Subject: Benchtop hot melt dispensing robot

We supply assembly equipment to small workshops that build watches and other wearables. They glue plastic case frames by hand today, and the bead varies from operator to operator. We want a benchtop Cartesian robot that lays the bead, and would take about 200 a year.

The work is a frame 42.6 by 52.6 mm and 5 mm high, with 8 mm corner radii. The bead, about 1 mm wide, runs on a 2 mm ledge round the window. Four frames are loaded by hand at a time, from the front or either side. The needle must reach a field of at least 170 by 170 mm over the table, repeat within 0.1 mm, and lift 40 mm clear of the frames. Users will add cameras and lamps, so allow 2 kg of payload on the tool. Speeds are 600 mm/s level and 300 mm/s up and down.

The glue comes in standard 30 cc hot melt syringes with a Luer lock. It is kept at up to 150 °C and pushed by air at up to 4 bar. Syringes are changed several times a shift, without tools. The casing round the heat must stay below 75 °C.

The machine stands indoors on a bench, under a shelf. Everything that moves must stay within 800 mm deep, 600 mm wide and 600 mm high. Two people carry it, so 30 kg at most. It gets a 230 V socket and dry shop air at 5 to 7 bar. It needs an emergency stop to ISO 13850, and the tool must not drop when power fails.

This is a middle-priced machine: cost matters, but our customers have no service engineer, so adjustment must be possible on the bench with ordinary hand tools.

You are a small automation shop. There is no money for moulds or casting tools at this volume, and one fitter builds each machine.

# The design

## What a 2 mm ledge allows

A 1 mm bead on a 2 mm ledge leaves 0.5 mm each side. A frame has 0.2 mm of play each way in its nest, and the nest plate 0.1 mm in its rests. That leaves 0.2 mm for the machine, so 0.1 mm of repeatability is a real need.

The cases that size the machine are:
- 2 kg of payload with the tool at its farthest reach
- ramps of 5 m/s², which reach 600 mm/s in 36 mm
- loss of power with the tool raised
- a heater that sticks on

## Keeping three sides of the table free

| Choice | At the brief's limits | Result |
|---|---|---|
| Bridge over the table | Posts stand on both sides of the work | Loses: no loading from the sides |
| Moving table under a fixed bridge | Same posts, and loose frames ride at 5 m/s² | Loses |
| Fixed arm with a carriage along it | The arm always hangs over the whole field | Loses: in the way of the hands |
| Travelling arm with a ram that slides out | Nearly clear when drawn in, but sags when out | Chosen |
| Screw drive, 10 mm lead | 600 mm/s is 3,600 rpm, too fast for a stepper | Loses |
| Belt drive, 60 mm a turn | 600 mm/s is 600 rpm | Chosen |

X carries the arm 220 mm along a housing behind the table. Y pushes the ram out 200 mm, and Z lowers the head 70 mm. The work sits in two loose nest plates with two pockets each. The users' cameras and lamps would find no hold on a plain slide, so each side of the Z slide has two M4 threads, 30 mm apart, below the Z cover.

## Holding a tool at arm's length

Y moves 9.2 kg with payload. I place all 90 N at the needle, which overstates the load. At full reach the needle is 337 mm ahead of the front guide block, and the blocks are 98 mm apart. The rear block takes 90 × 337 / 98 = 310 N and the front one 400 N, against a 4.61 kN rating.

The ram is a 33 × 34 mm aluminium bar. With a rail screw's hole taken out, its stress is 90 × 337 / (30 × 34² / 6) = 5 MPa. Stiffness therefore decides, not strength.

The same load lies 409 mm ahead of the front X rail. With the rails 66 mm apart, the rear one is lifted with 560 N and the front one pressed with 650 N, each shared by two blocks.

## Thrust on each axis

| Axis | Needed at 5 m/s² with payload | Available |
|---|---|---|
| X | 57 + 10 = 67 N | 1.2 N m / 9.55 mm = 126 N holding; 60 N rated, 120 N peak |
| Y | 36 + 10 = 46 N | The same |
| Z | 39 N weight + 20 N ramp − 11 N spring = 48 N | 0.7 N m / 6.37 mm = 110 N holding; 50 N rated, 100 N peak |

Friction comes on top. X passes its rated thrust, and a stepper can lose steps even in the 0.12 s of a ramp. The belts are set to 50 N a run. When a clamp starts close to its pulley and drives away from it, the short run goes loose at about 55 N of thrust. X needs more than that, so the motion card limits X and Z to ramps of 3.5 m/s²: 67 × 0.7 = 47 N and 39 + 14 − 11 = 42 N. X must still be tested there.

A full motor step is 0.3 mm on X and Y, so the bought drivers must microstep.

A spring-applied brake on the Z motor holds 0.5 N m / 6.37 mm = 78 N, twice the 39 N that hangs on it.

## Hot inside, cooler outside

The syringe stands in an aluminium barrel with two 50 W cartridges. Round it is a separate jacket, with 2 mm of air between them (1 mm at the nose) and a laminate ring as the seat; three M3 stainless screws clamp the barrel down through it. The estimate is 0.23 W/K × (150 − 65) K = 20 W lost, with the jacket near 65 °C. An 8 mm laminate plate and a laminate pad keep heat out of the slide.

Left bare, the nozzle below the jacket would be near 150 °C to the touch. A laminate shroud on three M3 screws covers it down to the needle. Over a metre of height the air inside it would resist with 1.0 K m/W, the laminate with 0.3 and the air outside with 0.6, so its outside stays near 25 + 125 × 0.6 / 1.9 = 64 °C.

Air at 4 bar on a 22.6 mm bore pushes the cap up with 160 N. A swinging yoke with a hand knob holds it, so the cap comes off without a tool.

The setpoint is locked at 150 °C. At 160 °C the controller's contact opens and the syringe is vented. If the relay sticks, a thermal fuse opens at 184 °C. The fuse must hold 165 °C or more, or it would age at the working temperature.

## Making 200 a year without moulds

| Pieces | Material | Process and what it asks |
|---|---|---|
| Base, beds, carriage, ram, Z slide | Aluminium 6061-T6 | Milled; each rail seat and its datum shoulder in one set-up |
| Posts | Aluminium 6063-T6 profile, 30 × 60 | Sawn; ports tapped M8 |
| Covers, panels, button box | Stainless 304, mostly 1.21 mm | Laser-cut, edges broken, most of them folded; the Z cover is rolled and welded |
| Electronics plate, supply carrier | Galvanised steel DX51D | Laser-cut; the plate is folded |
| Jacket, sleeve, heated barrel, air cap | Aluminium 6061-T6 | Turned, then milled |
| Yoke | Aluminium 7075-T6 | Milled; its thin bar takes 255 MPa when the knob is overtightened, about half the yield |
| Nozzle | Brass C360 | Turned from hexagon bar |
| Nest plates, rests, heat breaks, nozzle shroud | Phenolic laminate | Milled, the shroud turned and drilled; a glass cloth grade near the heat |
| Syringe collar | PTFE | Turned |
| Spring posts, bearing spacers | Stainless 303 | Turned |

All three axes share one tensioner, stop and sensor layout. Guides, motors, belts, pulleys, cable chain, pneumatics, power supply, drivers, switches and brush strips are bought; the motion card and the balance spring are made to our own design.

## Leads that travel 200 mm

Z's motor and sensor leads run through a 28-link chain with a 46 mm bend radius; the chain allows 38 mm. The head cable and air tube are tied along its side. A free loop behind the housing serves X.

At 24 V the card with its drivers takes 6.7 A, the heaters 4.2 A and the controller 0.15 A. That is 11.1 A of the supply's 14.6 A.

## One fitter, from the base up

1. Posts, front panel and electronics plate go on the base, then the electronics on their plate.
2. The X axis is built on the bench and lowered on.
3. The arm, ram and Z unit follow, then the head, button box and rear panel.

The X belt is tensioned through key holes in its cover. Y and Z need a cover off. The short cover screws go in with medium thread lock, which hand tools still free. The rear panel's leads have 200 mm to spare, so it can be laid down.

## Check against the brief

| Target | Verdict |
|---|---|
| Field 170 × 170 mm | Met: 200 × 193 mm lies over the table |
| Four frames loaded by hand | Met: four pockets, no posts at the front or sides, and the drawn-in needle stands 16 mm behind the rear pockets |
| 1 mm bead at 150 °C and 4 bar | To be tested with the buyer's glue: 100 W of heaters against 20 W lost, and a regulator that reaches 4.1 bar |
| 40 mm clear of the frames | Met as drawn: 53 mm. It is 40 mm with the head set to its lowest, where the bracket's slots end; slots 5 mm longer would leave 35 mm. Less 0.4 mm of sag, that lowest setting misses, so the slots must end 2 mm sooner |
| 600 and 300 mm/s with 2 kg | To be tested: before friction, X needs 67 N against 60 N rated, and Z 48 N against 50 N; the slower ramps need 47 N and 42 N |
| Repeat within 0.1 mm | To be tested |
| 800 × 600 × 600 mm in motion | Met: 716 × 520 × 503 mm with the yoke upright. The deepest pose has the yoke swung forward at full reach and the knob backed right out: 305 mm from the housing's front to the arm's rear, 377 mm forward to the needle and 114 mm of yoke and knob make 796 mm, or 798 mm with the ram at its buffer. A 40 mm stud on the knob would make it 816 mm, so the stud is 20 mm long. That leaves about 5 mm between knob and air tube, and a gloved hand's room there must be tried |
| 30 kg | To be weighed: 22.5 kg estimated, and a sum of the pieces comes near 26 kg |
| Casing below 75 °C | To be tested: 65 °C estimated for the jacket and 64 °C for the nozzle's shroud; the last 8 mm of needle stay bare and hot |
| Syringe change without tools | To be tested with gloves, as the syringe is hot: they must turn the knob, and the Luer adapter by its smooth 6 mm shank. If that slips, the adapter needs a grip |
| Tool held without power | Met: 78 N against 39 N |
| Stop to ISO 13850 | To be tested: it cuts the drivers, applies the brake and vents the syringe; the box's bare steel gives the button no yellow background, so a yellow plate lies under it |
| 230 V socket, shop air | Met: 3.4 A through a 10 A inlet, and 7 bar on a 10 bar union. The machine has no filter inside, so a 5 µm one for the 6 mm hose must come in the box and go ahead of the inlet; it isn't in the model yet |
| Adjustment with hand tools | To be tested: a key's access to each belt tensioner |
| No moulds or castings | Met: the pieces we make are cut, folded, turned or milled |
| Middle price | Not costed: bought parts, our pieces and the fitter's hours must be added up before release |

Weak spots that I accept or must still close:
- The needle sags by an estimated 0.4 mm over the Y stroke, so each nest is taught in place. The 12 mm X bed, which spans 400 mm between its posts, is in the same load path, and its twist must be measured.
- Z can drive the needle into a nest plate after 55 mm. Only the taught path prevents it, so this stays open: the motion card needs a lower limit for Z, set with each nest.
- After a stuck relay the barrel may peak near 194 °C, above the syringe's 180 °C rating: this need is missed. That syringe must be scrapped. A second contact, which unlike the first is closed from cold, must also cut the heaters at 160 °C through a second relay: with the same 10 K of overshoot the barrel stops near 170 °C. Still to be worked out are a controller with that contact, a relay that breaks 4.2 A at 24 V DC, and its place and leads in a full housing. A test with the first relay bridged must show that it stays below 180 °C.
- Flat brush strips keep dust out of the X cover's two 11 mm slots, but a fingertip can still push through. In slots of 310 mm the arm could crush it at the ends, so they are 374 mm long, which leaves 25 mm for a finger ahead of the carriage. X must be tested with the strips in, as they drag on the legs.
- Behind the Z slide a 16 mm gap is open from below: a guard is needed there, and this need is missed. A flat plate under the Z plate won't do. The balance spring and the key to the Z belt must pass it, and the slide's hollow back would rise to within 7 mm of it and trap a fingertip. Guard and slide have to be worked out together.
The model that follows still lacks the second heater relay, the guard behind the Z slide, the shorter bracket slots, the air filter and Z's lower limit. We will not release it before all five are in.

design.py (build123d, millimetres) builds the pieces and their assembly, and ends with product, the parts list, where each made piece names the folder of its shop programs. Its other words: bodies: what moves as one, the first standing still; joins: how the copies of a body hold; joints: a tree, each at 0 in the pose drawn; loops: pins that close a linkage; couples: gears, screws, belts and cables; springs: their two ends; cables: drawn only; order: each copy with the way it comes from, and how far; show: about six seconds of the product at work; yearly: how many are made in a year; spec: the ratings, loads, sizes and flows of such a product; drives: what moves each axis; tools: tool points with their payload. Part 1 of 5:

FILE: design.py
"""Benchtop cantilever robot that dispenses hot melt glue.

+x runs from the work table to the rear and y along the housing. The robot's X axis carries the arm
along the housing, Y pushes the ram out of the arm, and Z lowers the heated head.
"""
import math
from dataclasses import dataclass, replace

from build123d import *


UP, DOWN, REAR, FRONT, FAR, NEAR = (0, 0, 1), (0, 0, -1), (1, 0, 0), (-1, 0, 0), (0, 1, 0), (0, -1, 0)
ABOVE, BELOW = (Align.CENTER, Align.CENTER, Align.MIN), (Align.CENTER, Align.CENTER, Align.MAX)
BOTH = (-1, 1)


def frame(origin, z_dir=UP, x_dir=None):
    """A place whose z axis points along z_dir."""
    return Plane(origin, x_dir or (REAR if z_dir[2] else UP), z_dir).location


def facing(way, points):
    return [frame(point, way) for point in points]


def radial(angle, radius, z):
    """A place on a cylinder that faces away from its axis."""
    return Rot(0, 0, angle) * frame((radius, 0, z), REAR)


def grid(along, across, z=0):
    return [(a * along / 2, b * across / 2, z) for a in BOTH for b in BOTH]


@dataclass(frozen=True)
class Screws:
    """A pattern of like screws. Each place lies under a head; the thread that takes it begins at grip below."""
    standard: str
    m: int
    length: float
    grip: float
    places: list

    def at(self, *frames):
        return replace(self, places=[f * place for f in frames for place in self.places])

    def within(self, piece):
        return self.at(piece.inverse())


# ---------------------------------------------------------------- threads and stock
CAP, DOME, PAN, SUNK, GRUB = "ISO4762", "ISO7380", "ISO7045", "ISO10642", "ISO4026"
PITCH = {3: 0.5, 4: 0.7, 5: 0.8, 8: 1.25, 10: 1.5, 14: 1}
TAP_DRILL = {3: 2.5, 4: 3.3, 5: 4.2, 8: 6.8, 10: 8.5, 14: 13}
CLEARANCE = {3: 3.4, 4: 4.5, 5: 5.5, 8: 9}
COUNTERBORE = {3: 6.2, 4: 7.6, 5: 9.5}
SCREW_HEADS = {(CAP, 3): (5.5, 3, 2.5), (CAP, 4): (7, 4, 3), (CAP, 5): (8.5, 5, 4), (CAP, 8): (13, 8, 6), (DOME, 5): (9.5, 2.75, 3),
               (PAN, 3): (5.6, 2.4, 3), (PAN, 4): (8, 3.1, 4.4),
               (SUNK, 3): (6.72, 1.86, 2), (GRUB, 3): (3, 0, 1.5), (GRUB, 5): (5, 0, 2.5)}  # across, high, recess
NUTS = {3: (5.5, 2.4), 4: (7, 3.2), 10: (16, 5)}  # across flats, high
LOCK_NUT_H = 5
TOOTHED = {4: (8, 4.3, 0.5), 8: (15, 8.4, 0.8)}  # DIN 6798 A: outside, bore, thick
CLINCH = {3: (4.2, 6.3, 1.5), 4: (5.4, 7.9, 2)}  # hole, body, high
SHEET, BEND = 1.21, 1.3  # 18 gauge and its inside radius
STIFF_SHEET, STIFF_BEND = 2.66, 2.7  # 12 gauge
SEAM = 0.2  # gap at a folded corner
LEAD_IN, PRESS = 0.4, 0.02

# ---------------------------------------------------------------- travels
X_TRAVEL, Y_TRAVEL, Z_TRAVEL = 220, 200, 70
OVERRUN = 2  # from the end of travel to the buffer
ARM_Y = 22  # where the arm stands along the housing

# ---------------------------------------------------------------- base and housing
TABLE_Z, BASE_T = 50, 10
TONGUE_FRONT, TONGUE_ROOT, TONGUE_W = -370, -110, 200
WING_FRONT, BASE_REAR, BASE_CORNER = -30, 140, 5
HOUSING_L, HOUSING_D, HOUSING_TOP = 460, 120, 302
FEET = [(x, side * y) for x, y in ((-346, 77), (-10, 210), (122, 210)) for side in BOTH]
BASE_POCKETS, BASE_POCKET_DEEP = [(-255, 130, 160), (-75, 110, 160), (32, 64, 360)], 5  # in the underside: x, long, wide
CELL, UPRIGHT_H, PORT_THREAD = 30, 200, 18  # 30 x 60 profile of the 30 series, slot 8
T_SLOT = [(4.1, 0), (4.1, 2.2), (8.25, 2.2), (8.25, 4.8), (4, 9)]  # half width, depth
UPRIGHT_CORE = [(9, 5), (5, 10), (5, 13)]  # a quarter of the hollow between the cells
INNER_L = HOUSING_L - 2 * CELL
UPRIGHT_Y = (HOUSING_L - CELL) / 2
SLOT_X = [CELL * (k + 0.5) for k in range(4)]
PANEL_Z = TABLE_Z + UPRIGHT_H / 2
PANEL_H, PANEL_FLANGE, PANEL_LIP = UPRIGHT_H - 1, 24, 7
X_BED_T, X_BED_POCKET = 12, (250, 44, 8, 8)  # long, wide, corner, deep
X_BED_TOP = TABLE_Z + UPRIGHT_H + X_BED_T
LEG_X = [HOUSING_D / 2 + side * 35 for side in BOTH]
COVER_SLOT_L, COVER_SLOT_W = 374, 11  # leaves 25 for a finger ahead of the carriage
BRUSH_W, BRUSH_T, BRUSH_OUT = 8, 2.5, 1.3  # beside each slot, under the arm
HATCH_Y, HATCH_Z, HATCH, HATCH_OPENING, HATCH_SCREW_PITCH, KEY_HOLE = 150, 281, (150, 36), (120, 27), 136, 6  # to the X belt
CABLE_HOLE_Z, CABLE_HOLE = 176, 7.8  # from the button box through the upright
BUSH_D, BUSH_BORE, BUSH_L, BUSH_COLLAR, BUSH_COLLAR_T, BUSH_BARB = 7.6, 5.6, 34, 15, 1.5, 8.6  # lines that hole

# ---------------------------------------------------------------- fixtures
FIXTURE_X, NEST_Y = -255, 49
NEST_L, NEST_W, NEST_T, NEST_PLAY = 191, 73, 14, 0.2
REST, REST_H, REST_SEAT, REST_POCKET, MIDDLE_REST = 30, 15, 7, 15.5, 56
REST_SCREW, REST_RELIEF = 6.5, 4.5
REST_X, REST_Y = NEST_L / 2 + REST / 2 - REST_POCKET, (TONGUE_W - REST) / 2
POCKET_PITCH, POCKET_L, POCKET_W, POCKET_R, POCKET_DEEP = 80, 43, 53, 8, 3
NOTCH_MOUTH, NOTCH_ROOT, NOTCH_IN, NOTCH_BOW, NOTCH_DEEP = 34, 23, 12, 3, 8
CROWN_NOTCH = 6  # room for the crown tube of a watch case
WORK_H, WORK_WINDOW = 5, (30, 33)

# ---------------------------------------------------------------- arm
ARM_FRONT, ARM_REAR, ARM_W, ARM_H, ARM_TOP = -61, 305, 98, 70, 376
ARM_BED_TOP, BED_T = 318, 10
ARM_POCKET_U, ARM_POCKET = 165, (110, 56, 8, 6)
LEG_L, LEG_T, LEG_SCREW_PITCH = 74, 8, 60
DOWEL_D, DOWEL_L, DOWEL_IN = 4, 24, 6
RAM_DOWEL_PITCH, RAM_DOWEL_IN = 24, 10  # they set the Z unit plumb
CARRIAGE_L, CARRIAGE_TOP, CARRIAGE_ROOF = 100, 35, 27.5  # heights above the X bed
MOTOR_COVER_FRONT, MOTOR_COVER_FLANGE = 225, 15
MOTOR_COVER_BOTTOM = 226
RAM_FRONT, RAM_L, RAM_H = -67, 350, 34  # a plain bar where it leaves the cover, so that no gap opens for a finger
RAM_NOTCH = (14, 10)  # lets a key reach the front leg's screw
RAM_PLATE_W, RAM_PLATE_T, RAM_PLATE_BOTTOM = 92, 8, 270

# ---------------------------------------------------------------- Z unit
Z_FRONT, Z_REAR, Z_W, Z_BOTTOM, Z_CHIN, Z_TOP, Z_CROWN = -117, -2, 94, 251, 400, 503, 35
Z_BACK = RAM_FRONT - RAM_PLATE_T
Z_PLATE_TOP, Z_REAR_FLANGE = 492, 24
VENT_X, VENT_Z, VENT_L, VENT_W, VENT_PITCH, VENTS = -32, 469, 29, 3, 6, 8
SLIDE_BOTTOM, SLIDE_W, SLIDE_T, SLIDE_WALL = 187, 84, 12, 3
SLIDE_SHOULDER = Z_BOTTOM + Z_TRAVEL + 2 * OVERRUN  # stays inside the cover over the whole stroke, so that no gap opens for a finger
SLIDE_TOP, SLIDE_LIP, SLIDE_CORNER = 452, (335, 404), 3.5
SLIDE_HOLLOW, SLIDE_SKIN = 243, 4  # the back is hollow from there up, over idler and belt
SPRING_V, SPRING_W, SPRING_LOW, SPRING_HIGH = 49, 8, 235, 420  # counterbalance
SPRING_D, SPRING_WIRE, SPRING_COILS, SPRING_FREE = 8, 0.9, 140, 140
POST_D, POST_L, POST_STUD, POST_NECK, POST_GROOVE = 6, 12, 6, 4.6, 1.5
POST_SLOT = (1, 1.2)  # wide, deep
SPRING_L = SPRING_HIGH - SPRING_LOW - POST_D

# ---------------------------------------------------------------- head; heights above the floor with Z at the top
HEAD_X = -177
MOUNT_W, MOUNT_BOTTOM, MOUNT_TOP = 74, 163, 235
TOOL_PLATE_T, HEAT_BREAK_T, BRACKET_T, PAD_W = 8, 8, 10, 22
BRACKET_SLOT_U, BRACKET_SLOT_Y, BRACKET_SLOT_L, BRACKET_SINK = -2.5, 31, 51, 4.5
BRACKET_SCREW_U, SQUARE_NUT = (-24, 10), (7, 3.2)  # the head can be set 13 lower, which leaves 40 over the frames; DIN 557
TOOL_DOWEL_U, TOOL_DOWEL_Y, TOOL_DOWEL_IN, KEYWAY_DEEP = (-5, 16), 20, 5, 4
BARREL_DOWEL_D, BARREL_DOWEL_L, BARREL_DOWEL_IN, BARREL_DOWEL_PITCH, BARREL_SINK = 3, 16, 5, 18, 4.2
BARREL_R, BARREL_FLAT, BARREL_TIP_R = 34, 32, 19
BARREL_Z, CONE_H, BODY_H = 154, 20, 46
SPIGOT_R, SPIGOT_H, SPIGOT_PLAY = 28.95, 64, 0.1
CORE_R, CORE_H, CORE_NOSE_R, CORE_CONE = 14.75, 82, 9, (6, 12)  # the heated barrel inside the jacket
HOT_R, HOT_Z, HOT_TOP, AIR_GAP, SEAT_T = 22.5, 25, 56, 2, 4  # its thick part, which holds the heaters
WELL_D, WELL_FLOOR = 26.5, 13  # takes a 30 cc syringe
HEATER_D, HEATER_L, PROBE_D, PROBE_L, FUSE_D, FUSE_L = 6, 30, 4, 20, 5.8, 24  # the fuse with its sleeve and folded lead
WELL_CIRCLE, CORE_SCREW_CIRCLE, WELL_PLAY = 18, 19.5, 0.3  # radii; room for the bedding
HEATER_ANGLES, PROBE_ANGLE, FUSE_ANGLE = (90, -90), 40, -40
SLEEVE_Z, SLEEVE_H, SLEEVE_BORE, SLEEVE_LID, SLEEVE_GROOVE = BARREL_Z + BODY_H, 60, 52, 6, 19
SLEEVE_EDGE, SLEEVE_RING = 0.6, (0.9, 0.5)
SLEEVE_FLAT_H, LEAD_ANGLE, LEAD_Z, LEAD_HOLE = 19, -45, 243, 9
COLLAR_D, COLLAR_T, COLLAR_NECK, COLLAR_NECK_L, COLLAR_PLAY = 58, 6, 36, 8, 0.6
SYRINGE_Z = SLEEVE_Z + SLEEVE_H + COLLAR_T
SYRINGE_D, SYRINGE_BORE, SYRINGE_L, SYRINGE_FLANGE, SYRINGE_FLANGE_T = 26, 22.6, 94, 35, 7  # 30 cc barrel
LUER, LUER_L, LUER_TAPER, LUER_ROOT = 3.97, 9, 0.06, -SYRINGE_L - 4  # male Luer lock, ISO 80369-7
LOCK_D, LOCK_THREAD, LOCK_L = 10, 7.8, 6.9  # its collar, 2.1 short of the cone's end; the two-start thread and the lugs are drawn round
ADAPTER_D, ADAPTER_L, ADAPTER_NECK, ADAPTER_IN = 6, 12, 6.7, 3.2  # female Luer lock with a plain shank
PISTON_Z, PISTON_H, PISTON_END = -28, 14, 1.5 - SYRINGE_L
CAP_TURN, CAP_D, CAP_FLATS, CAP_SLOT, CAP_FOOT, CAP_FLANGE_TOP = 45, 54, 36, 38, 0.5, 13
CAP_HEX, CAP_HEX_TOP, CAP_BOSS, CAP_TOP, CAP_DIMPLE = 32, 31, 16, 43, 1
CAP_PLUG, CAP_PLUG_L, CAP_BORE, CAP_BORE_TOP, CAP_PORT_Z, CAP_PORT_FACE = 22.4, 8, 5.5, 39.2, 36.5, 6.5
SEAL_BORE, SEAL_CORD, SEAL_ROOT, SEAL_GROOVE, SEAL_Z = 19, 2, 19.3, 2.5, -4
PIVOT_Z, YOKE_W, YOKE_T, YOKE_LEG, YOKE_BAR, YOKE_H = 251, 76, 12, 5.9, 9, 74
PIVOT_D, PIVOT_SHOULDER, PIVOT_HEAD = 5, 3.2, 8.5
NOZZLE_HEX, NOZZLE_HEX_H, NOZZLE_CONE, NOZZLE_STUD, NOZZLE_TIP_R = 17, 10, 10, WELL_FLOOR, 1.4
NOZZLE_M, NOZZLE_NECK, NOZZLE_RELIEF, NOZZLE_CUP, NOZZLE_CUP_L = 14, 12.6, 2, 10.5, 7  # M14x1; the cup takes the lock collar
NOZZLE_SOCKET, NOZZLE_SOCKET_L, NOZZLE_BORE, NOZZLE_BORE_L = 6.2, 16, 3.2, 27
TIP_SEAL, TIP_GROOVE_D, TIP_GROOVE_W, TIP_SEAL_Z = (6, 1.5), 8.4, 2, 3.5  # squeezed 20 % on the adapter's shank
NEEDLE_D, NEEDLE_BORE, NEEDLE_L, NEEDLE_OUT = 1.27, 0.84, 12, 8  # 18 gauge
NEEDLE_HOLE, NEEDLE_THROAT = 1.35, 0.9  # the needle stops on the step between them
SHROUD_R, SHROUD_BORE, SHROUD_TIP, SHROUD_SCREW_CIRCLE, SHROUD_GRIP = 21, 11, (8, 4.5), 15.5, 4  # radii, and what the screws hold
NEEDLE_Z = BARREL_Z - NOZZLE_HEX_H - NOZZLE_CONE - NEEDLE_OUT

# ---------------------------------------------------------------- button box
BOX_D, BOX_W, BOX_H, BOX_Z, BOX_FLANGE = 71, 53, 152, 155, 14
BOX_Y = -(HOUSING_L + BOX_W) / 2
BOX_SCREW_PITCH, BOX_SCREW_IN = 111, 7.5
BUTTON_PITCH, LAMP_RISE, BUTTON_HOLE, LAMP_HOLE, LAMP_DEEP = 31, 59, 16.2, 12.2, 11
STOP_PLATE_D, STOP_PLATE_T = 48, 1  # the emergency stop's yellow background

# ---------------------------------------------------------------- cable chain
LINKS, LINK_PITCH, LINK_W, LINK_H, LINK_WALL, LINK_PIN = 28, 20, 36, 18, 2, 6
CHAIN_R, CHAIN_START, CHAIN_END, LINK_SWING = 46, 30, 13, 31
CHAIN_Z = ARM_TOP + LINK_H / 2 + 0.2
CHAIN_DROP = (-22, 7, 24, 12)  # the cables' way down at the fixed end: x, y, long, wide

# ---------------------------------------------------------------- guides and belt drives
# An axis has its own frame: u toward the motor, v from the rail toward the belt, w up from the bed.
RAIL_W, RAIL_H, RAIL_WAIST, RAIL_PITCH, RAIL_GRIP = 15, 10, 12.6, 40, 5.5  # miniature profile rail, size 15
GUIDE_H, BLOCK_W, BLOCK_L, BLOCK_STEEL, BLOCK_GAP, BLOCK_HOLES = 16, 32, 42.1, 26.7, 4, (20, 25)
X_RAIL_L, X_RAIL_X, X_RAIL_GAUGE, X_BLOCK_PITCH = 330, 32, 66, 56
Y_BLOCKS, Z_BLOCKS, Z_RAIL_L, Z_RAIL_U = (-40, 58), (352, 402), 175, 342.5
BAR_V = 16.5  # half width of what rides on a rail
SHOULDER_W, SHOULDER_H = 3, 2  # the datum edge that a rail or block is pushed against
MOTOR_WEB, MOTOR_POCKET, MOTOR_BORE = 5.5, 58, 38.2  # NEMA 23 face
Z_MOTOR_L, BRAKE_D, BRAKE_L = 45, 46, 25
# Belts are set to 50 N a run: 100 N at 14.5 from the motor's face, where it bears 75 N at 20.
BELT_W, BELT_MID, PULLEY_TEETH = 15, 9, 20
PULLEY_HUB, PULLEY_HUB_L, RIM_T, PULLEY_FACE = 16, 7.5, 1.2, 16.4
CLAMP_L, CLAMP_T, CLAMP_BOTTOM, CLAMP_LAND, CLAMP_TOP, CLAMP_BITE = 34, 5, 1, 17, 29, 0.15
BELT_BACK_V = BAR_V + CLAMP_T
IDLER_ROUND, IDLER_SHOULDER = 60, 9.6  # length of the pitch circle: 20 teeth of 3 mm or 30 of 2 mm
IDLER_L = PULLEY_FACE + 2 * RIM_T
AXLE_D, BEARING_D, BEARING_W, BEARING_SPLIT, SHIM_T = 5, 11, 5, 6.9, 0.5  # 685
BEARING_SEAT = BEARING_D - 0.01  # M7, for an outer ring that turns
SPACER = (6.8, 5.1)  # outside and bore; it bears on the inner rings only
FORK_W, FORK_H, FORK_CHEEK, FORK_NOSE, FORK_THROAT, FORK_BACK, FORK_TAIL, TAIL_H = 24, 26, 3, 7, 15, 21, 41, 15
FORK_ADJUST, FORK_SINK, ANCHOR_U, ANCHOR_L, ANCHOR_H = 4, 4, -51, 10, 10  # the fork slides in a pocket of the bed
LANE_V, DOG_L, DOG_T, DOG_H, DOG_W = -23.5, 26, 6.4, 11, 22
FLAG_L, FLAG_H, BLADE_L, BLADE_DROP = 17, 10, 12, 13
BUFFER_D, BUFFER_L, BUFFER_STUD = 10, 15, 8
END_W, END_H, END_T = 12, 28, 10  # the end stop that carries it
SENSOR_W, SENSOR_L, SENSOR_H, SENSOR_SLOT, SENSOR_TAB, SENSOR_TAB_T = 13.4, 7, 15.5, (5, 9), 18, 4.5


@dataclass(frozen=True)
class Belt:
    pitch: float
    back: float  # outside the pitch line
    land: float  # inside the pitch line
    tooth: float  # height
    root: float  # width of a tooth

    @property
    def pulley_r(self):
        return PULLEY_TEETH * self.pitch / (2 * math.pi)

    @property
    def idler_r(self):
        return IDLER_ROUND / (2 * math.pi)

    @property
    def web(self):
        return self.back + self.land


HTD3, GT2 = Belt(3, 0.8, 0.38, 1.15, 2), Belt(2, 0.38, 0.25, 0.71, 1.2)


@dataclass(frozen=True)
class Stage:
    """One linear axis; places are values of u."""
    frame: Location
    belt: Belt
    motor_u: float
    idler_u: float
    clamp_u: float
    dog_u: float
    home_u: float  # of the dog
    travel: float
    leads: float  # how far the motor is turned on its face

    @property
    def motor(self):
        return Pos(self.motor_u, BELT_BACK_V + self.belt.back + self.belt.pulley_r, -MOTOR_WEB) * Rot(0, 0, self.leads)

    @property
    def pulley(self):
        """Its teeth lie next to the motor, and its hub outside."""
        return self.motor * Pos(0, 0, MOTOR_WEB + BELT_MID + PULLEY_FACE / 2 + RIM_T + PULLEY_HUB_L) * Rot(0, 180, 0)

    @property
    def fork(self):
        return Pos(self.idler_u, BELT_BACK_V + self.belt.back + self.belt.idler_r, -FORK_SINK)

    @property
    def clamp(self):
        return Pos(self.clamp_u, BAR_V)

    @property
    def dog(self):
        return Pos(self.dog_u, -BAR_V, DOG_W)

    @property
    def sensor(self):
        return Pos(self.home_u, LANE_V)

    @property
    def ends(self):
        """Under each buffer's tip, with x away from the dog."""
        reach = DOG_L / 2 + OVERRUN
        return [Pos(self.home_u + reach, LANE_V), Pos(self.home_u - self.travel - reach, LANE_V) * Rot(0, 0, 180)]


X = Stage(frame((X_RAIL_X, 0, X_BED_TOP), UP, NEAR), HTD3, motor_u=168, idler_u=-146, clamp_u=-ARM_Y, dog_u=-ARM_Y, home_u=X_TRAVEL / 2, travel=X_TRAVEL, leads=180)
Y = Stage(frame((0, ARM_Y - 17, ARM_BED_TOP)), HTD3, motor_u=270, idler_u=0, clamp_u=235, dog_u=260, home_u=260, travel=Y_TRAVEL, leads=0)
Z = Stage(frame((Z_BACK - BED_T, ARM_Y - 15, 0), FRONT), GT2, motor_u=458, idler_u=312, clamp_u=428, dog_u=439, home_u=439, travel=Z_TRAVEL, leads=0)
Y_MID, Z_MID = ARM_Y - Y.frame.position.Y, ARM_Y - Z.frame.position.Y  # v of the arm's middle
SENSOR_HOLE, SENSOR_DROP = 9, -27  # from the sensor
HARNESS_HOLE, HARNESS_AT, HARNESS_W, HARNESS_POSTS = 13, (233, 54), 35, (82, 200)
CLIP_Y, CLIP_REACH, CLIP_T, CLIP_W = 53, 14, 1, 10  # holds the head's socket on the tool plate
PLUG_D, PLUG_L, PLUG_THREAD, PLUG_IN, PLUG_RING = 16, 38, 12, 7, 5  # M12 power connector, IEC 61076-2-111
TIED_LINKS, TIED_CABLE, TIED_TUBE = (-11, -6), (21, 13), (20.2, 8)  # beside the chain: across, up

# ---------------------------------------------------------------- electrics
DECK_X, DECK_H, DECK_FLANGE, DECK_HOLE, DECK_HOLE_AT = 27, 196, 28, 12, (-62, 84)
CARD_L, CARD_W, CARD_T, CARD_HOLE, STANDOFF_L = 200, 58, 1.6, 3.2, 8
CARD_HOLES = [(x, side * 24) for x in (-95, 0, 95) for side in BOTH]
CARD_PLUGS = {"supply": (78, -21), "motors": (46, -21), "X step": (-80, -21), "Y step": (-65, -21), "Z step": (-50, -21), "fan": (-36, -21), "heat": (-26, -21),
              "valve": (9, -21), "brake": (19, -21), "box": (-76, 21), "pendant": (-53, 21), "X home": (-38, 21), "Y home": (-25, 21), "Z home": (-12, 21)}
DRIVER_L, DRIVER_W, DRIVER_H, DRIVER_FOOT, DRIVER_HOLES, DRIVER_PLUG = 96, 33, 56, 3, 88, 9
RELAY_L, RELAY_W, RELAY_H, RELAY_FOOT, RELAY_HOLES = 60, 45, 23, 3, 47.6
PID_FACE, PID_CUT, PID_DEEP = 48, 45, 60  # DIN 48 x 48
VALVE_HOLES, VALVE_T, VALVE_TALL, G18 = [(-17.5, 9), (17.5, 9)], 18, 27, 9.73  # G1/8 ports
UNION_THREAD, UNION_REACH, REGULATOR_THREAD, REGULATOR_DEEP = 12, 15, 28, 36
BIG_GLAND, SMALL_GLAND = (20, 24, 11, 22), (12, 15, 6.2, 17)  # thread, across flats, bore, high
TAG_T = 0.8
HOLDER_THREAD, HOLDER_DEEP, HOLDER_TAB = 12, 28, 6  # panel fuse holder
BOOT_WALL, BOOT_STRETCH, BOOT_DEEP = 1.2, 1.9, 48  # over the inlet's tabs
EARTH_STACK = TOOTHED[4][2] + TAG_T
CARRIER_AT, CARRIER, CARRIER_T, CARRIER_WINDOW = (18, -17), (206, 106), 1.52, (124, 56)  # 16 gauge, under the power supply
REAR_VENTS = (-130, -40, 40, 4, 50, 9, 2, 9)  # middle, slot, pitches, counts

# ---------------------------------------------------------------- where the larger pieces lie
BASE_AT = Pos(0, 0, TABLE_Z)
FRONT_PANEL_AT = frame((0, 0, PANEL_Z), REAR, FAR)
DECK_AT = frame((DECK_X, 0, PANEL_Z), REAR, FAR)
REAR_PANEL_AT = frame((HOUSING_D + SHEET, 0, PANEL_Z), REAR, FAR)
X_COVER_AT = frame((HOUSING_D / 2, 0, HOUSING_TOP), DOWN)
HATCHES_AT = [frame((HOUSING_D + SHEET, side * HATCH_Y, HATCH_Z), REAR, FAR) for side in BOTH]
BRUSHES_AT = [Pos(x + side * COVER_SLOT_W / 2, 0, HOUSING_TOP) * Rot(0, 0, 90 - 90 * side) for x in LEG_X for side in BOTH]  # x away from the slot
CARRIAGE_AT = X.frame * Pos(-ARM_Y, 0)
LEGS_AT = [Pos(x, ARM_Y, X_BED_TOP + CARRIAGE_TOP) for x in LEG_X]
LEG_H = ARM_BED_TOP - BED_T - X_BED_TOP - CARRIAGE_TOP
ARM_COVER_AT = frame(((ARM_FRONT + ARM_REAR) / 2, ARM_Y, ARM_TOP), DOWN)
MOTOR_COVER_AT = Pos((MOTOR_COVER_FRONT + ARM_REAR) / 2, ARM_Y, MOTOR_COVER_BOTTOM)
MOTOR_FRONT_H = ARM_BED_TOP - BED_T - MOTOR_COVER_BOTTOM - 3
MOTOR_FRONT_AT = frame((MOTOR_COVER_FRONT, ARM_Y, ARM_BED_TOP - BED_T - MOTOR_FRONT_H / 2), REAR)
RAM_AT = Y.frame * Pos(RAM_FRONT + RAM_L / 2, 0)
RAM_PLATE_AT = Pos(Z_BACK, ARM_Y, RAM_PLATE_BOTTOM)
Z_COVER_AT = Pos(Z_FRONT, ARM_Y, Z_BOTTOM)
Z_REAR_PLATE_AT = Pos(Z_BACK, ARM_Y, Z_CHIN)
SLIDE_FACE = Z_BACK - BED_T - GUIDE_H - SLIDE_T
TOOL_PLATE_AT = frame((SLIDE_FACE, ARM_Y, (MOUNT_BOTTOM + MOUNT_TOP) / 2), FRONT)
HEAT_BREAK_AT = TOOL_PLATE_AT * Pos(0, 0, TOOL_PLATE_T)
BRACKET_AT = HEAT_BREAK_AT * Pos(0, 0, HEAT_BREAK_T)
BRACKET_H = BRACKET_AT.position.X - HEAD_X - BARREL_FLAT
PAD_U = BARREL_Z + (CONE_H + BODY_H) / 2 - TOOL_PLATE_AT.position.Z
BARREL_AT, SLEEVE_AT, SYRINGE_AT, YOKE_AT = (Pos(HEAD_X, ARM_Y, z) for z in (BARREL_Z, SLEEVE_Z, SYRINGE_Z, PIVOT_Z))
LEAD_PORT = radial(LEAD_ANGLE, BARREL_R, LEAD_Z - SLEEVE_Z)
CLIP_AT = Pos(SLIDE_FACE - TOOL_PLATE_T / 2, CLIP_Y, MOUNT_TOP)
PLUG_AT = CLIP_AT * frame((-CLIP_REACH, -CLIP_W / 2 - PLUG_RING - 1, PLUG_D / 2 + CLIP_T), NEAR)
AIR_CAP_AT = SYRINGE_AT * Rot(0, 0, CAP_TURN)
AIR_PORT = radial(0, CAP_PORT_FACE, CAP_PORT_Z)
BOX_AT = frame((0, BOX_Y, BOX_Z), REAR)
BOX_BACK_AT = Pos(0, -HOUSING_L / 2, BOX_Z)
BUTTONS_AT = facing(FRONT, [(0, BOX_Y, BOX_Z + k * BUTTON_PITCH) for k in (1, 0, -1)])
LAMP_AT = frame((0, BOX_Y, BOX_Z + LAMP_RISE), FRONT)
STOP_PLATE_AT = Pos(BOX_D / 2, BOX_Y, BOX_Z + BOX_H / 2)
STOP_AT = STOP_PLATE_AT * Pos(0, 0, STOP_PLATE_T)
CHAIN_FOOT_AT, CHAIN_HEAD_AT = Pos(CHAIN_START, ARM_Y, CHAIN_Z), Pos(CHAIN_END, ARM_Y, CHAIN_Z + 2 * CHAIN_R)
CORNER_RESTS_AT = [Pos(FIXTURE_X + a * REST_X, b * REST_Y, TABLE_Z) * Rot(0, 0, 90 * k) for k, (a, b) in enumerate(((-1, -1), (1, -1), (1, 1), (-1, 1)))]
MIDDLE_RESTS_AT = [Pos(FIXTURE_X + a * REST_X, 0, TABLE_Z) * Rot(0, 0, 90 + 90 * a) for a in BOTH]
NESTS_AT = [Pos(FIXTURE_X, side * NEST_Y, TABLE_Z + REST_SEAT) for side in BOTH]
FLIP = Pos(0, 0, GUIDE_H) * Rot(180, 0, 0)  # the Y guide lies on its back
X_RAILS = [Pos(0, v) for v in (0, X_RAIL_GAUGE)]
X_BLOCKS = [rail * Pos(side * X_BLOCK_PITCH / 2, 0) for rail in X_RAILS for side in BOTH]
BUFFER_SEAT = frame((BUFFER_L, 0, DOG_W), FRONT)
ANCHOR_AT = Pos(ANCHOR_U, 0, FORK_SINK)
# Pairs of dowels, each on the face that they stand out of, with x along the pair
RAM_DOWELS = [Y.frame * frame((RAM_FRONT, -side * RAM_DOWEL_PITCH / 2, GUIDE_H + RAM_H / 2), FRONT, FAR) for side in BOTH]
TOOL_DOWELS = [Pos(u, TOOL_DOWEL_Y) for u in TOOL_DOWEL_U]
BARREL_DOWELS = facing(DOWN, [(PAD_U + side * BARREL_DOWEL_PITCH / 2, 0, BRACKET_H) for side in BOTH])
OVER = Rot(180, 0, 0)
SPRING_POSTS = [Pos(SPRING_HIGH, SPRING_V), frame((SPRING_LOW, SPRING_V, GUIDE_H), DOWN)]

# On the electronics plate, the base and the rear panel
SUPPLY_AT = DECK_AT * Pos(57.5, -24.5, SHEET + CARRIER_T)
DRIVERS_AT = [DECK_AT * Pos(-150 + 38 * k, -34, SHEET) for k in range(3)]
CARD_AT = DECK_AT * Pos(50, 67, STANDOFF_L)
RELAY_AT = Pos(88, 45, TABLE_Z) * Rot(0, 0, 90)
EARTHS_AT = [frame((x, y, TABLE_Z), UP, way) for x, y, way in ((85, 180, NEAR), (70, 152, FAR), (100, 180, NEAR))]  # inlet, supply, rear panel
PANEL_EARTH_AT = frame((HOUSING_D, 155, 72), FRONT)
INLET_AT, FAN_AT, PID_AT, SOCKET_AT, REGULATOR_AT, AIR_IN_AT, AIR_OUT_AT, HARNESS_GLAND_AT, HEAD_GLAND_AT = (
    REAR_PANEL_AT * Pos(y, z) for y, z in ((115, -55), (-25, -55), (-95, 65), (-40, 65), (175, 25), (180, -45), (150, 78), (15, 0), (180, 78)))
VALVE_AT = REAR_PANEL_AT * Pos(70, 30, -SHEET - VALVE_T)
HEATER_FUSE_AT = REAR_PANEL_AT * Pos(45, -50)
VALVE_PORTS = [frame((0, VALVE_TALL / 2, VALVE_T / 2), FAR), *facing(NEAR, [(x, -VALVE_TALL / 2, VALVE_T / 2) for x in (-8, 8)])]  # outlet, supply, exhaust
ARM_GLAND_AT = frame((242, ARM_Y + 30, MOTOR_COVER_BOTTOM), DOWN)


# ---------------------------------------------------------------- screw patterns
def rail_screws(length):
    count = int((length - 12) // RAIL_PITCH) + 1
    return Screws(CAP, 3, 10, RAIL_GRIP, facing(UP, [((k - (count - 1) / 2) * RAIL_PITCH, 0, RAIL_GRIP) for k in range(count)]))


def clamp_screws(belt):
    grip = 2 * CLAMP_T + belt.web - CLAMP_BITE
    return Screws(CAP, 3, 16, grip, facing(FAR, [(side * 8, grip, 25) for side in BOTH]))


def panel_screws(places):
    """Through one sheet into a slot nut."""
    return Screws(DOME, 5, 8, SHEET, [place * Pos(0, 0, SHEET) for place in places])


def both_sides(middle, half, points, way=1):
    """Places (x, z) on two faces that look away from y = middle, or toward it."""
    return [frame((x, middle + side * half, z), (0, side * way, 0)) for side in BOTH for x, z in points]


# Each in the frame of the piece that it holds
BLOCK_SCREWS = Screws(CAP, 3, 10, 6.5, facing(UP, grid(*BLOCK_HOLES, GUIDE_H + 6.5)))
MOTOR_SCREWS = Screws(CAP, 5, 10, 5, facing(DOWN, grid(47.14, 47.14, -5)))
PULLEY_SCREWS = Screws(GRUB, 3, 4, 0, [radial(0, 8, PULLEY_HUB_L / 2), radial(90, 7.5, PULLEY_HUB_L / 2)])
FORK_SCREWS = Screws(CAP, 4, 20, TAIL_H, facing(UP, [(-32, side * 7, TAIL_H) for side in BOTH]))
ANCHOR_SCREWS = Screws(CAP, 4, 16, ANCHOR_H, facing(UP, [(0, side * 7, ANCHOR_H) for side in BOTH])).at(ANCHOR_AT)
JACK_SCREW = Screws(CAP, 4, 25, ANCHOR_L / 2 - ANCHOR_U - FORK_TAIL, [frame((ANCHOR_U - ANCHOR_L / 2, 0, FORK_SINK + ANCHOR_H / 2), FRONT)])
DOG_SCREWS = Screws(CAP, 3, 12, DOG_T + SHEET, facing(NEAR, [(side * 5, -DOG_T - SHEET, 0) for side in BOTH]))
SENSOR_SCREWS = Screws(CAP, 3, 10, SENSOR_TAB_T, facing(UP, [(-12, side * 3.5, SENSOR_TAB_T) for side in BOTH]))
END_SCREWS = Screws(CAP, 4, 16, END_T, [Pos(u, 0, END_T) for u in (3, 11)])
HATCH_SCREWS = Screws(PAN, 3, 6, 2 * SHEET, [Pos(side * HATCH_SCREW_PITCH / 2, 0, SHEET) for side in BOTH])
CLIP_SCREW = Screws(PAN, 3, 6, 2 * CLIP_T, [Pos(0, 0, 2 * CLIP_T)])
CORNER_REST_SCREWS = Screws(CAP, 4, 16, 8, facing(UP, [(side * REST_SCREW, -side * REST_SCREW, 8) for side in BOTH]))
MIDDLE_REST_SCREWS = Screws(CAP, 4, 16, 8, facing(UP, [(side * REST_SCREW, 0, 8) for side in BOTH]))
CHAIN_FOOT_SCREWS = Screws(PAN, 3, 6, LINK_WALL + SHEET, facing(UP, [(x, -7, ARM_TOP - CHAIN_Z + LINK_WALL) for x in (-32, -16)]))
CHAIN_HEAD_SCREWS = Screws(PAN, 3, 8, LINK_WALL + STIFF_SHEET, facing(REAR, [(Z_REAR - CHAIN_END + LINK_WALL, side * 24, 0) for side in BOTH]))
BRACKET_SCREWS = Screws(CAP, 4, 25, TOOL_PLATE_T + HEAT_BREAK_T + BRACKET_T - BRACKET_SINK,  # from behind, into nuts in the slots
                        facing(DOWN, [(u, side * BRACKET_SLOT_Y, -TOOL_PLATE_T - HEAT_BREAK_T) for u in BRACKET_SCREW_U for side in BOTH]))
BARREL_SCREWS = Screws(CAP, 4, 20, BRACKET_H - BARREL_SINK, facing(DOWN, grid(14, 14, BARREL_SINK))).at(Pos(PAD_U, 0))
SLEEVE_SCREWS = Screws(GRUB, 5, 5, 0, [radial(angle, SPIGOT_R + 5, 12) for angle in (180, 208)])
CORE_SCREWS = Screws(CAP, 3, 40, HOT_TOP - HOT_Z + SEAT_T, [Rot(0, 0, angle) * Pos(CORE_SCREW_CIRCLE, 0, HOT_TOP) for angle in (0, 120, 240)])
SHROUD_SCREWS = Screws(CAP, 3, 8, SHROUD_GRIP, [Rot(0, 0, angle) * frame((SHROUD_SCREW_CIRCLE, 0, -SHROUD_GRIP), DOWN) for angle in (60, 180, 300)])
SUPPLY_SCREWS = Screws(PAN, 4, 5, CARRIER_T, facing(DOWN, grid(150, 50, -CARRIER_T)))  # the supply lets a screw in by 4 at most
CARRIER_SCREWS = Screws(PAN, 4, 6, SHEET + CARRIER_T, [Pos(*at) for at in ((-70, -64), (70, -64), (114, 28))])
DRIVER_SCREWS = Screws(PAN, 4, 8, DRIVER_FOOT + SHEET, facing(UP, [(0, side * DRIVER_HOLES / 2, DRIVER_FOOT) for side in BOTH]))
CARD_SCREWS = Screws(PAN, 3, 6, CARD_T, facing(UP, [(x, y, CARD_T) for x, y in CARD_HOLES]))
RELAY_SCREWS = Screws(PAN, 4, 8, RELAY_FOOT, facing(UP, [(side * RELAY_HOLES / 2, 0, RELAY_FOOT) for side in BOTH]))
EARTH_SCREW = Screws(PAN, 4, 8, EARTH_STACK, [Pos(0, 0, EARTH_STACK)])
EARTH_STUD = Screws(PAN, 4, 8, SHEET + EARTH_STACK, [frame((0, 0, -SHEET), DOWN)])
INLET_FIXING = Screws(SUNK, 3, 10, 3.15 + SHEET, facing(UP, [(side * 20, 0, 3.15) for side in BOTH]))
FAN_SCREWS = Screws(PAN, 4, 12, SHEET + 4, facing(UP, grid(50, 50)))
VALVE_SCREWS = Screws(PAN, 3, 25, VALVE_T + SHEET, facing(UP, [(x, y, VALVE_T + SHEET) for x, y in VALVE_HOLES]))

# In the robot's frame
BASE_SCREWS = Screws(CAP, 8, 25, BASE_T + TOOTHED[8][2], facing(DOWN, [(x, side * UPRIGHT_Y, TABLE_Z - BASE_T - TOOTHED[8][2]) for side in BOTH for x in SLOT_X]))
BED_SCREWS = Screws(CAP, 8, 25, X_BED_T + TOOTHED[8][2], facing(UP, [(x, side * UPRIGHT_Y, X_BED_TOP + TOOTHED[8][2]) for side in BOTH for x in SLOT_X]))
FRONT_PANEL_SCREWS = panel_screws(both_sides(0, INNER_L / 2, [(SLOT_X[0], PANEL_Z + side * 70) for side in BOTH], -1))
DECK_SCREWS = panel_screws(both_sides(0, INNER_L / 2, [(SLOT_X[1], z) for z in (90, 191)], -1))
REAR_PANEL_SCREWS = panel_screws(facing(REAR, [(HOUSING_D, a * UPRIGHT_Y, PANEL_Z + b * 70) for a in BOTH for b in BOTH]))
BOX_BACK_SCREWS = panel_screws(facing(NEAR, [(SLOT_X[k], -HOUSING_L / 2, BOX_Z + z) for k, z in ((0, 15), (1, -60), (1, 60))]))
X_COVER_SCREWS = Screws(PAN, 4, 8, SHEET, [frame((HOUSING_D / 2 + side * (HOUSING_D / 2 + SHEET), 122 * (k - 1.5), X_BED_TOP - 5), (side, 0, 0)) for side in BOTH for k in range(4)])
LEG_SCREWS = Screws(CAP, 5, 25, 4.5 + LEG_H, facing(UP, [(0, side * LEG_SCREW_PITCH / 2, 4.5 + LEG_H) for side in BOTH])).at(*LEGS_AT)
ARM_COVER_SCREWS = Screws(PAN, 4, 8, SHEET, [frame((x, ARM_Y + side * ARM_W / 2, ARM_BED_TOP - BED_T / 2), (0, side, 0))
                                             for side, last in zip(BOTH, (269, 215)) for x in (-37, 116, last)])  # the far side's last stands ahead of the motor
MOTOR_FRONT_SCREWS = Screws(PAN, 4, 8, SHEET, facing(DOWN, [(MOTOR_COVER_FRONT + 9, ARM_Y + side * 18, ARM_BED_TOP - BED_T - SHEET) for side in BOTH]))
MOTOR_COVER_SCREWS = Screws(PAN, 4, 6, 2 * SHEET, both_sides(ARM_Y, ARM_W / 2, [(MOTOR_COVER_FRONT + 8, z) for z in (246, 276)]))
RAM_SCREWS = Screws(CAP, 4, 12, 3.5, facing(FRONT, [(RAM_FRONT - 3.5, a * 10, GUIDE_H + RAM_H / 2 + b * 11) for a in BOTH for b in BOTH])).at(Y.frame)
Z_PLATE_SCREWS = Screws(CAP, 5, 12, 4.5, facing(FRONT, [(Z_BACK - 4.5, ARM_Y + side * 36, z) for side in BOTH for z in (285, 362)]))
Z_REAR_SCREWS = Screws(PAN, 4, 8, STIFF_SHEET, facing(REAR, [(Z_BACK + STIFF_SHEET, ARM_Y + side * 22, Z_CHIN + 17) for side in BOTH]))
Z_COVER_SCREWS = Screws(PAN, 3, 5, SHEET, both_sides(ARM_Y, Z_W / 2, [(Z_BACK - BED_T / 2, z) for z in (267, 445)]))
TOOL_SCREWS = Screws(CAP, 5, 12, 5, facing(REAR, [(SLIDE_FACE + 5, ARM_Y + side * 20, z) for side in BOTH for z in (204, 226)]))
BOX_SCREWS = Screws(PAN, 3, 6, 2 * SHEET, [frame((x, y, BOX_Z + side * BOX_SCREW_PITCH / 2), way) for x, y, way in
                                           ((0, -HOUSING_L / 2 - BOX_SCREW_IN, FRONT), (BOX_D - BOX_SCREW_IN, -HOUSING_L / 2 - BOX_W, NEAR)) for side in BOTH])
PIVOTS = both_sides(ARM_Y, BARREL_FLAT, [(HEAD_X, PIVOT_Z)])
PAYLOAD_THREADS = both_sides(Z_MID, SLIDE_W / 2, [(u, GUIDE_H + SLIDE_T / 2) for u in (195, 225)])  # M4 in the slide, for the users' cameras and lamps


# ================================================================ features
def block(x, y, z, mode=Mode.ADD):
    """A box; each side is a span (from, to) or a width about 0."""
    spans = [side if isinstance(side, tuple) else (-side / 2, side / 2) for side in (x, y, z)]
    with Locations(tuple((a + b) / 2 for a, b in spans)):
        Box(*(abs(b - a) for a, b in spans), mode=mode)


def rod(d, bottom, top, mode=Mode.ADD):
    with Locations((0, 0, bottom)):
        Cylinder(d / 2, top - bottom, align=ABOVE, mode=mode)


def drill(places, d, depth, start=0):
    with Locations(*[place * Pos(0, 0, -start) for place in places]):
        Cylinder(d / 2, depth, align=BELOW, mode=Mode.SUBTRACT)


def seat(places, d, depth):
    """A fitted hole with a lead-in."""
    drill(places, d, depth)
    with Locations(*places):
        Cone(d / 2, d / 2 + LEAD_IN, LEAD_IN, align=BELOW, mode=Mode.SUBTRACT)


def thread(places, m, engaged, start=0):
    """A blind thread, with room for the tap's lead and the chips."""
    depth = math.ceil(2 * (engaged + 1.6 * PITCH[m])) / 2
    drill(places, m, depth, start)
    drill(places, TAP_DRILL[m], depth + 2 * PITCH[m], start)


def tapped(screws, through=0):
    if through:
        drill(screws.places, screws.m, through, screws.grip)
    else:
        thread(screws.places, screws.m, screws.length - screws.grip, screws.grip)


def clearance(screws, sink=0, extra=0):
    drill(screws.places, CLEARANCE[screws.m] + extra, screws.grip)
    if sink:
        drill(screws.places, COUNTERBORE[screws.m], sink, -sink)


def clinch_holes(screws):
    drill(screws.places, CLINCH[screws.m][0], screws.grip)


def rounded(place, length, width, radius):
    with BuildSketch(Plane(place)) as outline:
        RectangleRounded(length, width, radius)
    return outline.sketch


def pocket(place, length, width, radius, depth):
    extrude(rounded(place, length, width, radius), -depth, mode=Mode.SUBTRACT)


def slots(places, length, width, depth):
    for place in places:
        with BuildSketch(Plane(place)) as outline:
            SlotOverall(length, width)
        extrude(outline.sketch, -depth, mode=Mode.SUBTRACT)


def located(dowels, d, through, deep):
    """Of two dowels, one locates in a reamed hole and the other clocks in a slot."""
    seat(dowels[:1], d + 0.02, through)
    slots(dowels[1:], d + 2, d + 0.06, deep)


def shoulder(along, v, side, w=0):
    """A datum edge at v, with its metal toward side; it stands on the bed, or hangs from a face at w."""
    block(along, (v, v + side * SHOULDER_W), (w, w - SHOULDER_H) if w else (0, SHOULDER_H))


def hexagon(flats, bottom, top, mode=Mode.ADD, turn=30):
    with BuildSketch(Plane.XY.offset(bottom)) as outline:
        RegularPolygon(flats / 2, 6, major_radius=False, rotation=turn)
    extrude(outline.sketch, top - bottom, mode=mode)


def turned(profile, mode=Mode.ADD):
    """Points (radius, z) revolved about z."""
    with BuildSketch(Plane.XZ) as section:
        Polygon(*profile, align=None)
    revolve(section.sketch.faces(), Axis.Z, mode=mode)


def folded(plane, corners, thickness=SHEET, radius=BEND):
    """The section of a strip whose outside runs through the corners and turns square to the left at each."""
    outer = [Vector(*corner) for corner in corners]
    lefts = [Vector(UP).cross(b - a).normalized() * thickness for a, b in zip(outer, outer[1:])]
    inner = [p + a + b for p, a, b in zip(outer, [Vector(), *lefts], [*lefts, Vector()])]
    with BuildSketch(plane) as section:
        Polygon(*outer, *inner[::-1], align=None)
        for bends, r in ((outer[1:-1], radius + thickness), (inner[1:-1], radius)):
            fillet([section.vertices().sort_by_distance(p)[0] for p in bends], r)
    return section.sketch


def tray(length, width, walls):
    """Sheet with its outside on z = 0, and walls of the given heights folded up at +x, +y, -x and -y. Those at y lap the others."""
    edge = BEND + SHEET
    outside = [length / 2, width / 2] * 2
    flat = [half - edge * bool(wall) for half, wall in zip(outside, walls)]
    block((-flat[2], flat[0]), (-flat[3], flat[1]), (0, SHEET))
    for k, wall in enumerate(walls):
        if wall:
            right, left = (k - 1) % 4, (k + 1) % 4
            section = folded(Plane.XZ.offset(flat[right]), [(flat[k] - 1, 0), (outside[k], 0), (outside[k], wall)])
            extrude(Rot(0, 0, 90 * k) * section, -flat[right] - flat[left])
            lap = edge - SEAM if k % 2 else BEND - SEAM
            with Locations(Rot(0, 0, 90 * k)):
                block((outside[k] - SHEET, outside[k]), (-flat[right] - lap * bool(walls[right]), flat[left] + lap * bool(walls[left])), (edge + SEAM, wall))


def drive_seats(stage, thickness):
    """What every bed has: the motor's face, the fork's pocket, and threads for tensioner, sensor and end stops."""
    pocket(stage.motor, MOTOR_POCKET, MOTOR_POCKET, 7, thickness - MOTOR_WEB)
    seat([stage.motor * Rot(180, 0, 0)], MOTOR_BORE, MOTOR_WEB)
    tapped(MOTOR_SCREWS.at(stage.motor), MOTOR_WEB)
    pocket(stage.fork * Pos((FORK_NOSE - FORK_TAIL) / 2, 0, FORK_SINK), FORK_NOSE + FORK_TAIL + FORK_ADJUST + 5, FORK_W + 0.2, 2.5, FORK_SINK)
    for screws in (FORK_SCREWS.at(stage.fork), ANCHOR_SCREWS.at(stage.fork), END_SCREWS.at(*stage.ends)):
        tapped(screws, thickness)
    tapped(SENSOR_SCREWS.at(stage.sensor))


def rider_threads(stage, piece):
    """What ram and slide have: threads for the belt clamp on one side and the stop dog on the other."""
    tapped(clamp_screws(stage.belt).at(stage.frame * stage.clamp).within(piece))
    tapped(DOG_SCREWS.at(stage.frame * stage.dog).within(piece))

# ================================================================ base and housing
def make_base_plate():
    half = [(TONGUE_FRONT, TONGUE_W / 2), (TONGUE_ROOT, TONGUE_W / 2), (WING_FRONT, HOUSING_L / 2), (BASE_REAR, HOUSING_L / 2)]
    with BuildPart() as plate:
        with BuildSketch() as outline:
            Polygon(*[(x, -y) for x, y in half], *half[::-1], align=None)
            roots = outline.vertices().group_by(Axis.X)[1]
            fillet(outline.vertices() - roots, BASE_CORNER)
            fillet([outline.vertices().sort_by_distance(root)[0] for root in roots], 2 * BASE_CORNER)
        extrude(amount=-BASE_T)
        drill([Pos(*foot) for foot in FEET], FOOT_M, BASE_T)
        for x, length, width in BASE_POCKETS:
            pocket(frame((x, 0, -BASE_T), DOWN), length, width, 10, BASE_POCKET_DEEP)
        clearance(BASE_SCREWS.within(BASE_AT))
        for screws in (CORNER_REST_SCREWS.at(*CORNER_RESTS_AT), MIDDLE_REST_SCREWS.at(*MIDDLE_RESTS_AT), RELAY_SCREWS.at(RELAY_AT), EARTH_SCREW.at(*EARTHS_AT)):
            tapped(screws.within(BASE_AT), BASE_T)
    return plate.part


def upright_section():
    """Outline and hollow of the 30 x 60 profile."""
    groove = [(-w, d) for w, d in T_SLOT] + T_SLOT[::-1]
    half = [(1 - CELL, -CELL / 2), *[(x + w, d - CELL / 2) for x in (-CELL / 2, CELL / 2) for w, d in groove], (CELL - 1, -CELL / 2),
            (CELL, 1 - CELL / 2), *[(CELL - d, w) for w, d in groove], (CELL, CELL / 2 - 1)]
    hollow = UPRIGHT_CORE + [(-x, y) for x, y in UPRIGHT_CORE[::-1]]
    return [points + [(-x, -y) for x, y in points] for points in (half, hollow)]


def make_upright():
    outline, hollow = upright_section()
    with BuildPart() as upright:
        with BuildSketch():
            Polygon(*outline, align=None)
            Polygon(*hollow, align=None, mode=Mode.SUBTRACT)
            with GridLocations(CELL, 1, 2, 1):
                Circle(TAP_DRILL[8] / 2, mode=Mode.SUBTRACT)
        extrude(amount=UPRIGHT_H)
        drill([frame((side * CELL / 2, 0, z), way) for side in BOTH for z, way in ((0, DOWN), (UPRIGHT_H, UP))], 8, PORT_THREAD)
    return upright.part


def make_cable_upright():
    with BuildPart() as upright:
        add(make_upright())
        drill([frame((CELL / 2, -CELL / 2, CABLE_HOLE_Z - TABLE_Z), NEAR)], CABLE_HOLE, CELL)
    return upright.part


def make_x_bed():
    with BuildPart() as bed:
        block(HOUSING_L, (-X_RAIL_X, HOUSING_D - X_RAIL_X), (-X_BED_T, 0))
        drive_seats(X, X_BED_T)
        pocket(Pos(0, X_RAIL_GAUGE / 2), *X_BED_POCKET)
        for side, rail in zip(BOTH, X_RAILS):
            shoulder(X_RAIL_L, rail.position.Y + side * RAIL_W / 2, side)
        tapped(rail_screws(X_RAIL_L).at(*X_RAILS))
        clearance(BED_SCREWS.within(X.frame))
        tapped(X_COVER_SCREWS.within(X.frame))
        drill([X.sensor * Pos(SENSOR_DROP, 0)], SENSOR_HOLE, X_BED_T)
    return bed.part


def make_front_panel():
    with BuildPart() as panel:
        tray(INNER_L, PANEL_H, (PANEL_FLANGE, PANEL_LIP, PANEL_FLANGE, PANEL_LIP))
        clearance(FRONT_PANEL_SCREWS.within(FRONT_PANEL_AT), extra=0.5)
    return panel.part


def make_electronics_plate():
    with BuildPart() as plate:
        tray(INNER_L, DECK_H, (DECK_FLANGE, 0, DECK_FLANGE, 0))
        clearance(DECK_SCREWS.within(DECK_AT), extra=0.5)
        drill(SUPPLY_SCREWS.at(SUPPLY_AT).within(DECK_AT).places, DECK_HOLE, SHEET, -SHEET)  # room for the heads
        clinch_holes(CARRIER_SCREWS.at(SUPPLY_AT).within(DECK_AT))
        clinch_holes(DRIVER_SCREWS.at(*DRIVERS_AT).within(DECK_AT))
        drill(CARD_SCREWS.at(CARD_AT).within(DECK_AT).places, CLINCH[3][0], CARD_T + STANDOFF_L)
        drill([DECK_AT.inverse() * frame((SLOT_X[1], -INNER_L / 2, CABLE_HOLE_Z), NEAR), Pos(*DECK_HOLE_AT, SHEET)], DECK_HOLE, SHEET)
    return plate.part


def make_supply_carrier():  # lets the supply come out to the rear
    with BuildPart() as carrier:
        extrude(rounded(Pos(*CARRIER_AT), *CARRIER, 4), -CARRIER_T)
        pocket(Pos(0, CARRIER_AT[1]), *CARRIER_WINDOW, 4, CARRIER_T)
        clearance(SUPPLY_SCREWS)
        clearance(CARRIER_SCREWS, extra=0.5)
    return carrier.part


def make_rear_panel():
    here = REAR_PANEL_AT.inverse()
    with BuildPart() as panel:
        with BuildSketch():
            RectangleRounded(HOUSING_L, PANEL_H, 2)
            with Locations(here * INLET_AT):
                RectangleRounded(INLET_CUT_W, INLET_CUT_H, 1, mode=Mode.SUBTRACT)
            with Locations(here * PID_AT):
                Rectangle(PID_CUT, PID_CUT, mode=Mode.SUBTRACT)
            for place, d in ((SOCKET_AT, 16), (REGULATOR_AT, REGULATOR_THREAD), (AIR_IN_AT, UNION_THREAD), (AIR_OUT_AT, UNION_THREAD),
                             (HARNESS_GLAND_AT, BIG_GLAND[0]), (HEAD_GLAND_AT, SMALL_GLAND[0]), (HEATER_FUSE_AT, HOLDER_THREAD)):
                with Locations(here * place):
                    Circle(d / 2 + 0.1, mode=Mode.SUBTRACT)
            with Locations(REAR_VENTS[:2]), GridLocations(*REAR_VENTS[4:]):
                SlotOverall(*REAR_VENTS[2:4], mode=Mode.SUBTRACT)
            for rise in range(-24, 25, 6):  # fan grille
                with Locations(here * FAN_AT * Pos(0, rise)):
                    SlotOverall(round(2 * math.sqrt((FAN_BORE / 2) ** 2 - rise ** 2)), 4, mode=Mode.SUBTRACT)
        extrude(amount=-SHEET)
        for screws in (REAR_PANEL_SCREWS, INLET_FIXING.at(INLET_AT), FAN_SCREWS.at(FAN_AT), VALVE_SCREWS.at(VALVE_AT), EARTH_STUD.at(PANEL_EARTH_AT)):
            clearance(screws.within(REAR_PANEL_AT))
    return panel.part


def make_x_cover():
    with BuildPart() as cover:
        tray(HOUSING_D + 2 * SHEET, HOUSING_L + 2 * SHEET + 1, [HOUSING_TOP - TABLE_Z - UPRIGHT_H] * 4)
        for x in LEG_X:
            pocket(Pos(x - HOUSING_D / 2, 0, SHEET), COVER_SLOT_W, COVER_SLOT_L, 1, SHEET)
        clearance(X_COVER_SCREWS.within(X_COVER_AT), extra=0.5)
        for hatch in HATCHES_AT:
            pocket(X_COVER_AT.inverse() * hatch, *HATCH_OPENING, 4, SHEET)
        clinch_holes(HATCH_SCREWS.at(*HATCHES_AT).within(X_COVER_AT))
        for screws in (JACK_SCREW, FORK_SCREWS):  # the key's ways to the belt's tensioner
            drill(screws.at(X.frame * X.fork).within(X_COVER_AT).places, KEY_HOLE, 2 * CELL, -2 * CELL)
    return cover.part


def make_belt_hatch():
    with BuildPart() as hatch:
        extrude(rounded(Pos(), *HATCH, 4), SHEET)
        clearance(HATCH_SCREWS, extra=0.4)
    return hatch.part


def make_slot_brush():
    """Its bristles are drawn parted, as a leg leaves them; elsewhere they meet over the slot."""
    with BuildPart() as brush:
        block((0, BRUSH_W), COVER_SLOT_L, (0, BRUSH_T))
        block((-BRUSH_OUT, 1), COVER_SLOT_L, (0.5, BRUSH_T - 0.5))
    return brush.part


def make_button_box():
    here = BOX_AT.inverse()
    with BuildPart() as box:
        tray(BOX_H, BOX_W, (BOX_D, BOX_D, BOX_D, 0))
        drill([here * place for place in (*BUTTONS_AT, STOP_PLATE_AT)], BUTTON_HOLE, SHEET)
        drill([here * LAMP_AT], LAMP_HOLE, SHEET)
        clearance(BOX_SCREWS.within(BOX_AT), extra=0.4)
    return box.part


def make_button_box_back():
    """Its upper edge carries the box's top when the stop is struck."""
    side, top = SHEET - BOX_W, BOX_H / 2 - SHEET - SEAM
    with BuildPart() as back:
        extrude(folded(Plane.XY, [(BOX_D - BOX_FLANGE, side), (BOX_D, side), (BOX_D, 0), (SHEET, 0), (SHEET, -BOX_FLANGE)]), top, both=True)
        for end in BOTH:  # clears the box's folds
            block((0, 8), (side, 0), (end * (top - 2), end * top), Mode.SUBTRACT)
        clinch_holes(BOX_SCREWS.within(BOX_BACK_AT))
        clearance(BOX_BACK_SCREWS.within(BOX_BACK_AT))
        drill([frame((SLOT_X[1], 0, CABLE_HOLE_Z - BOX_Z), FAR)], DECK_HOLE, SHEET)
    return back.part
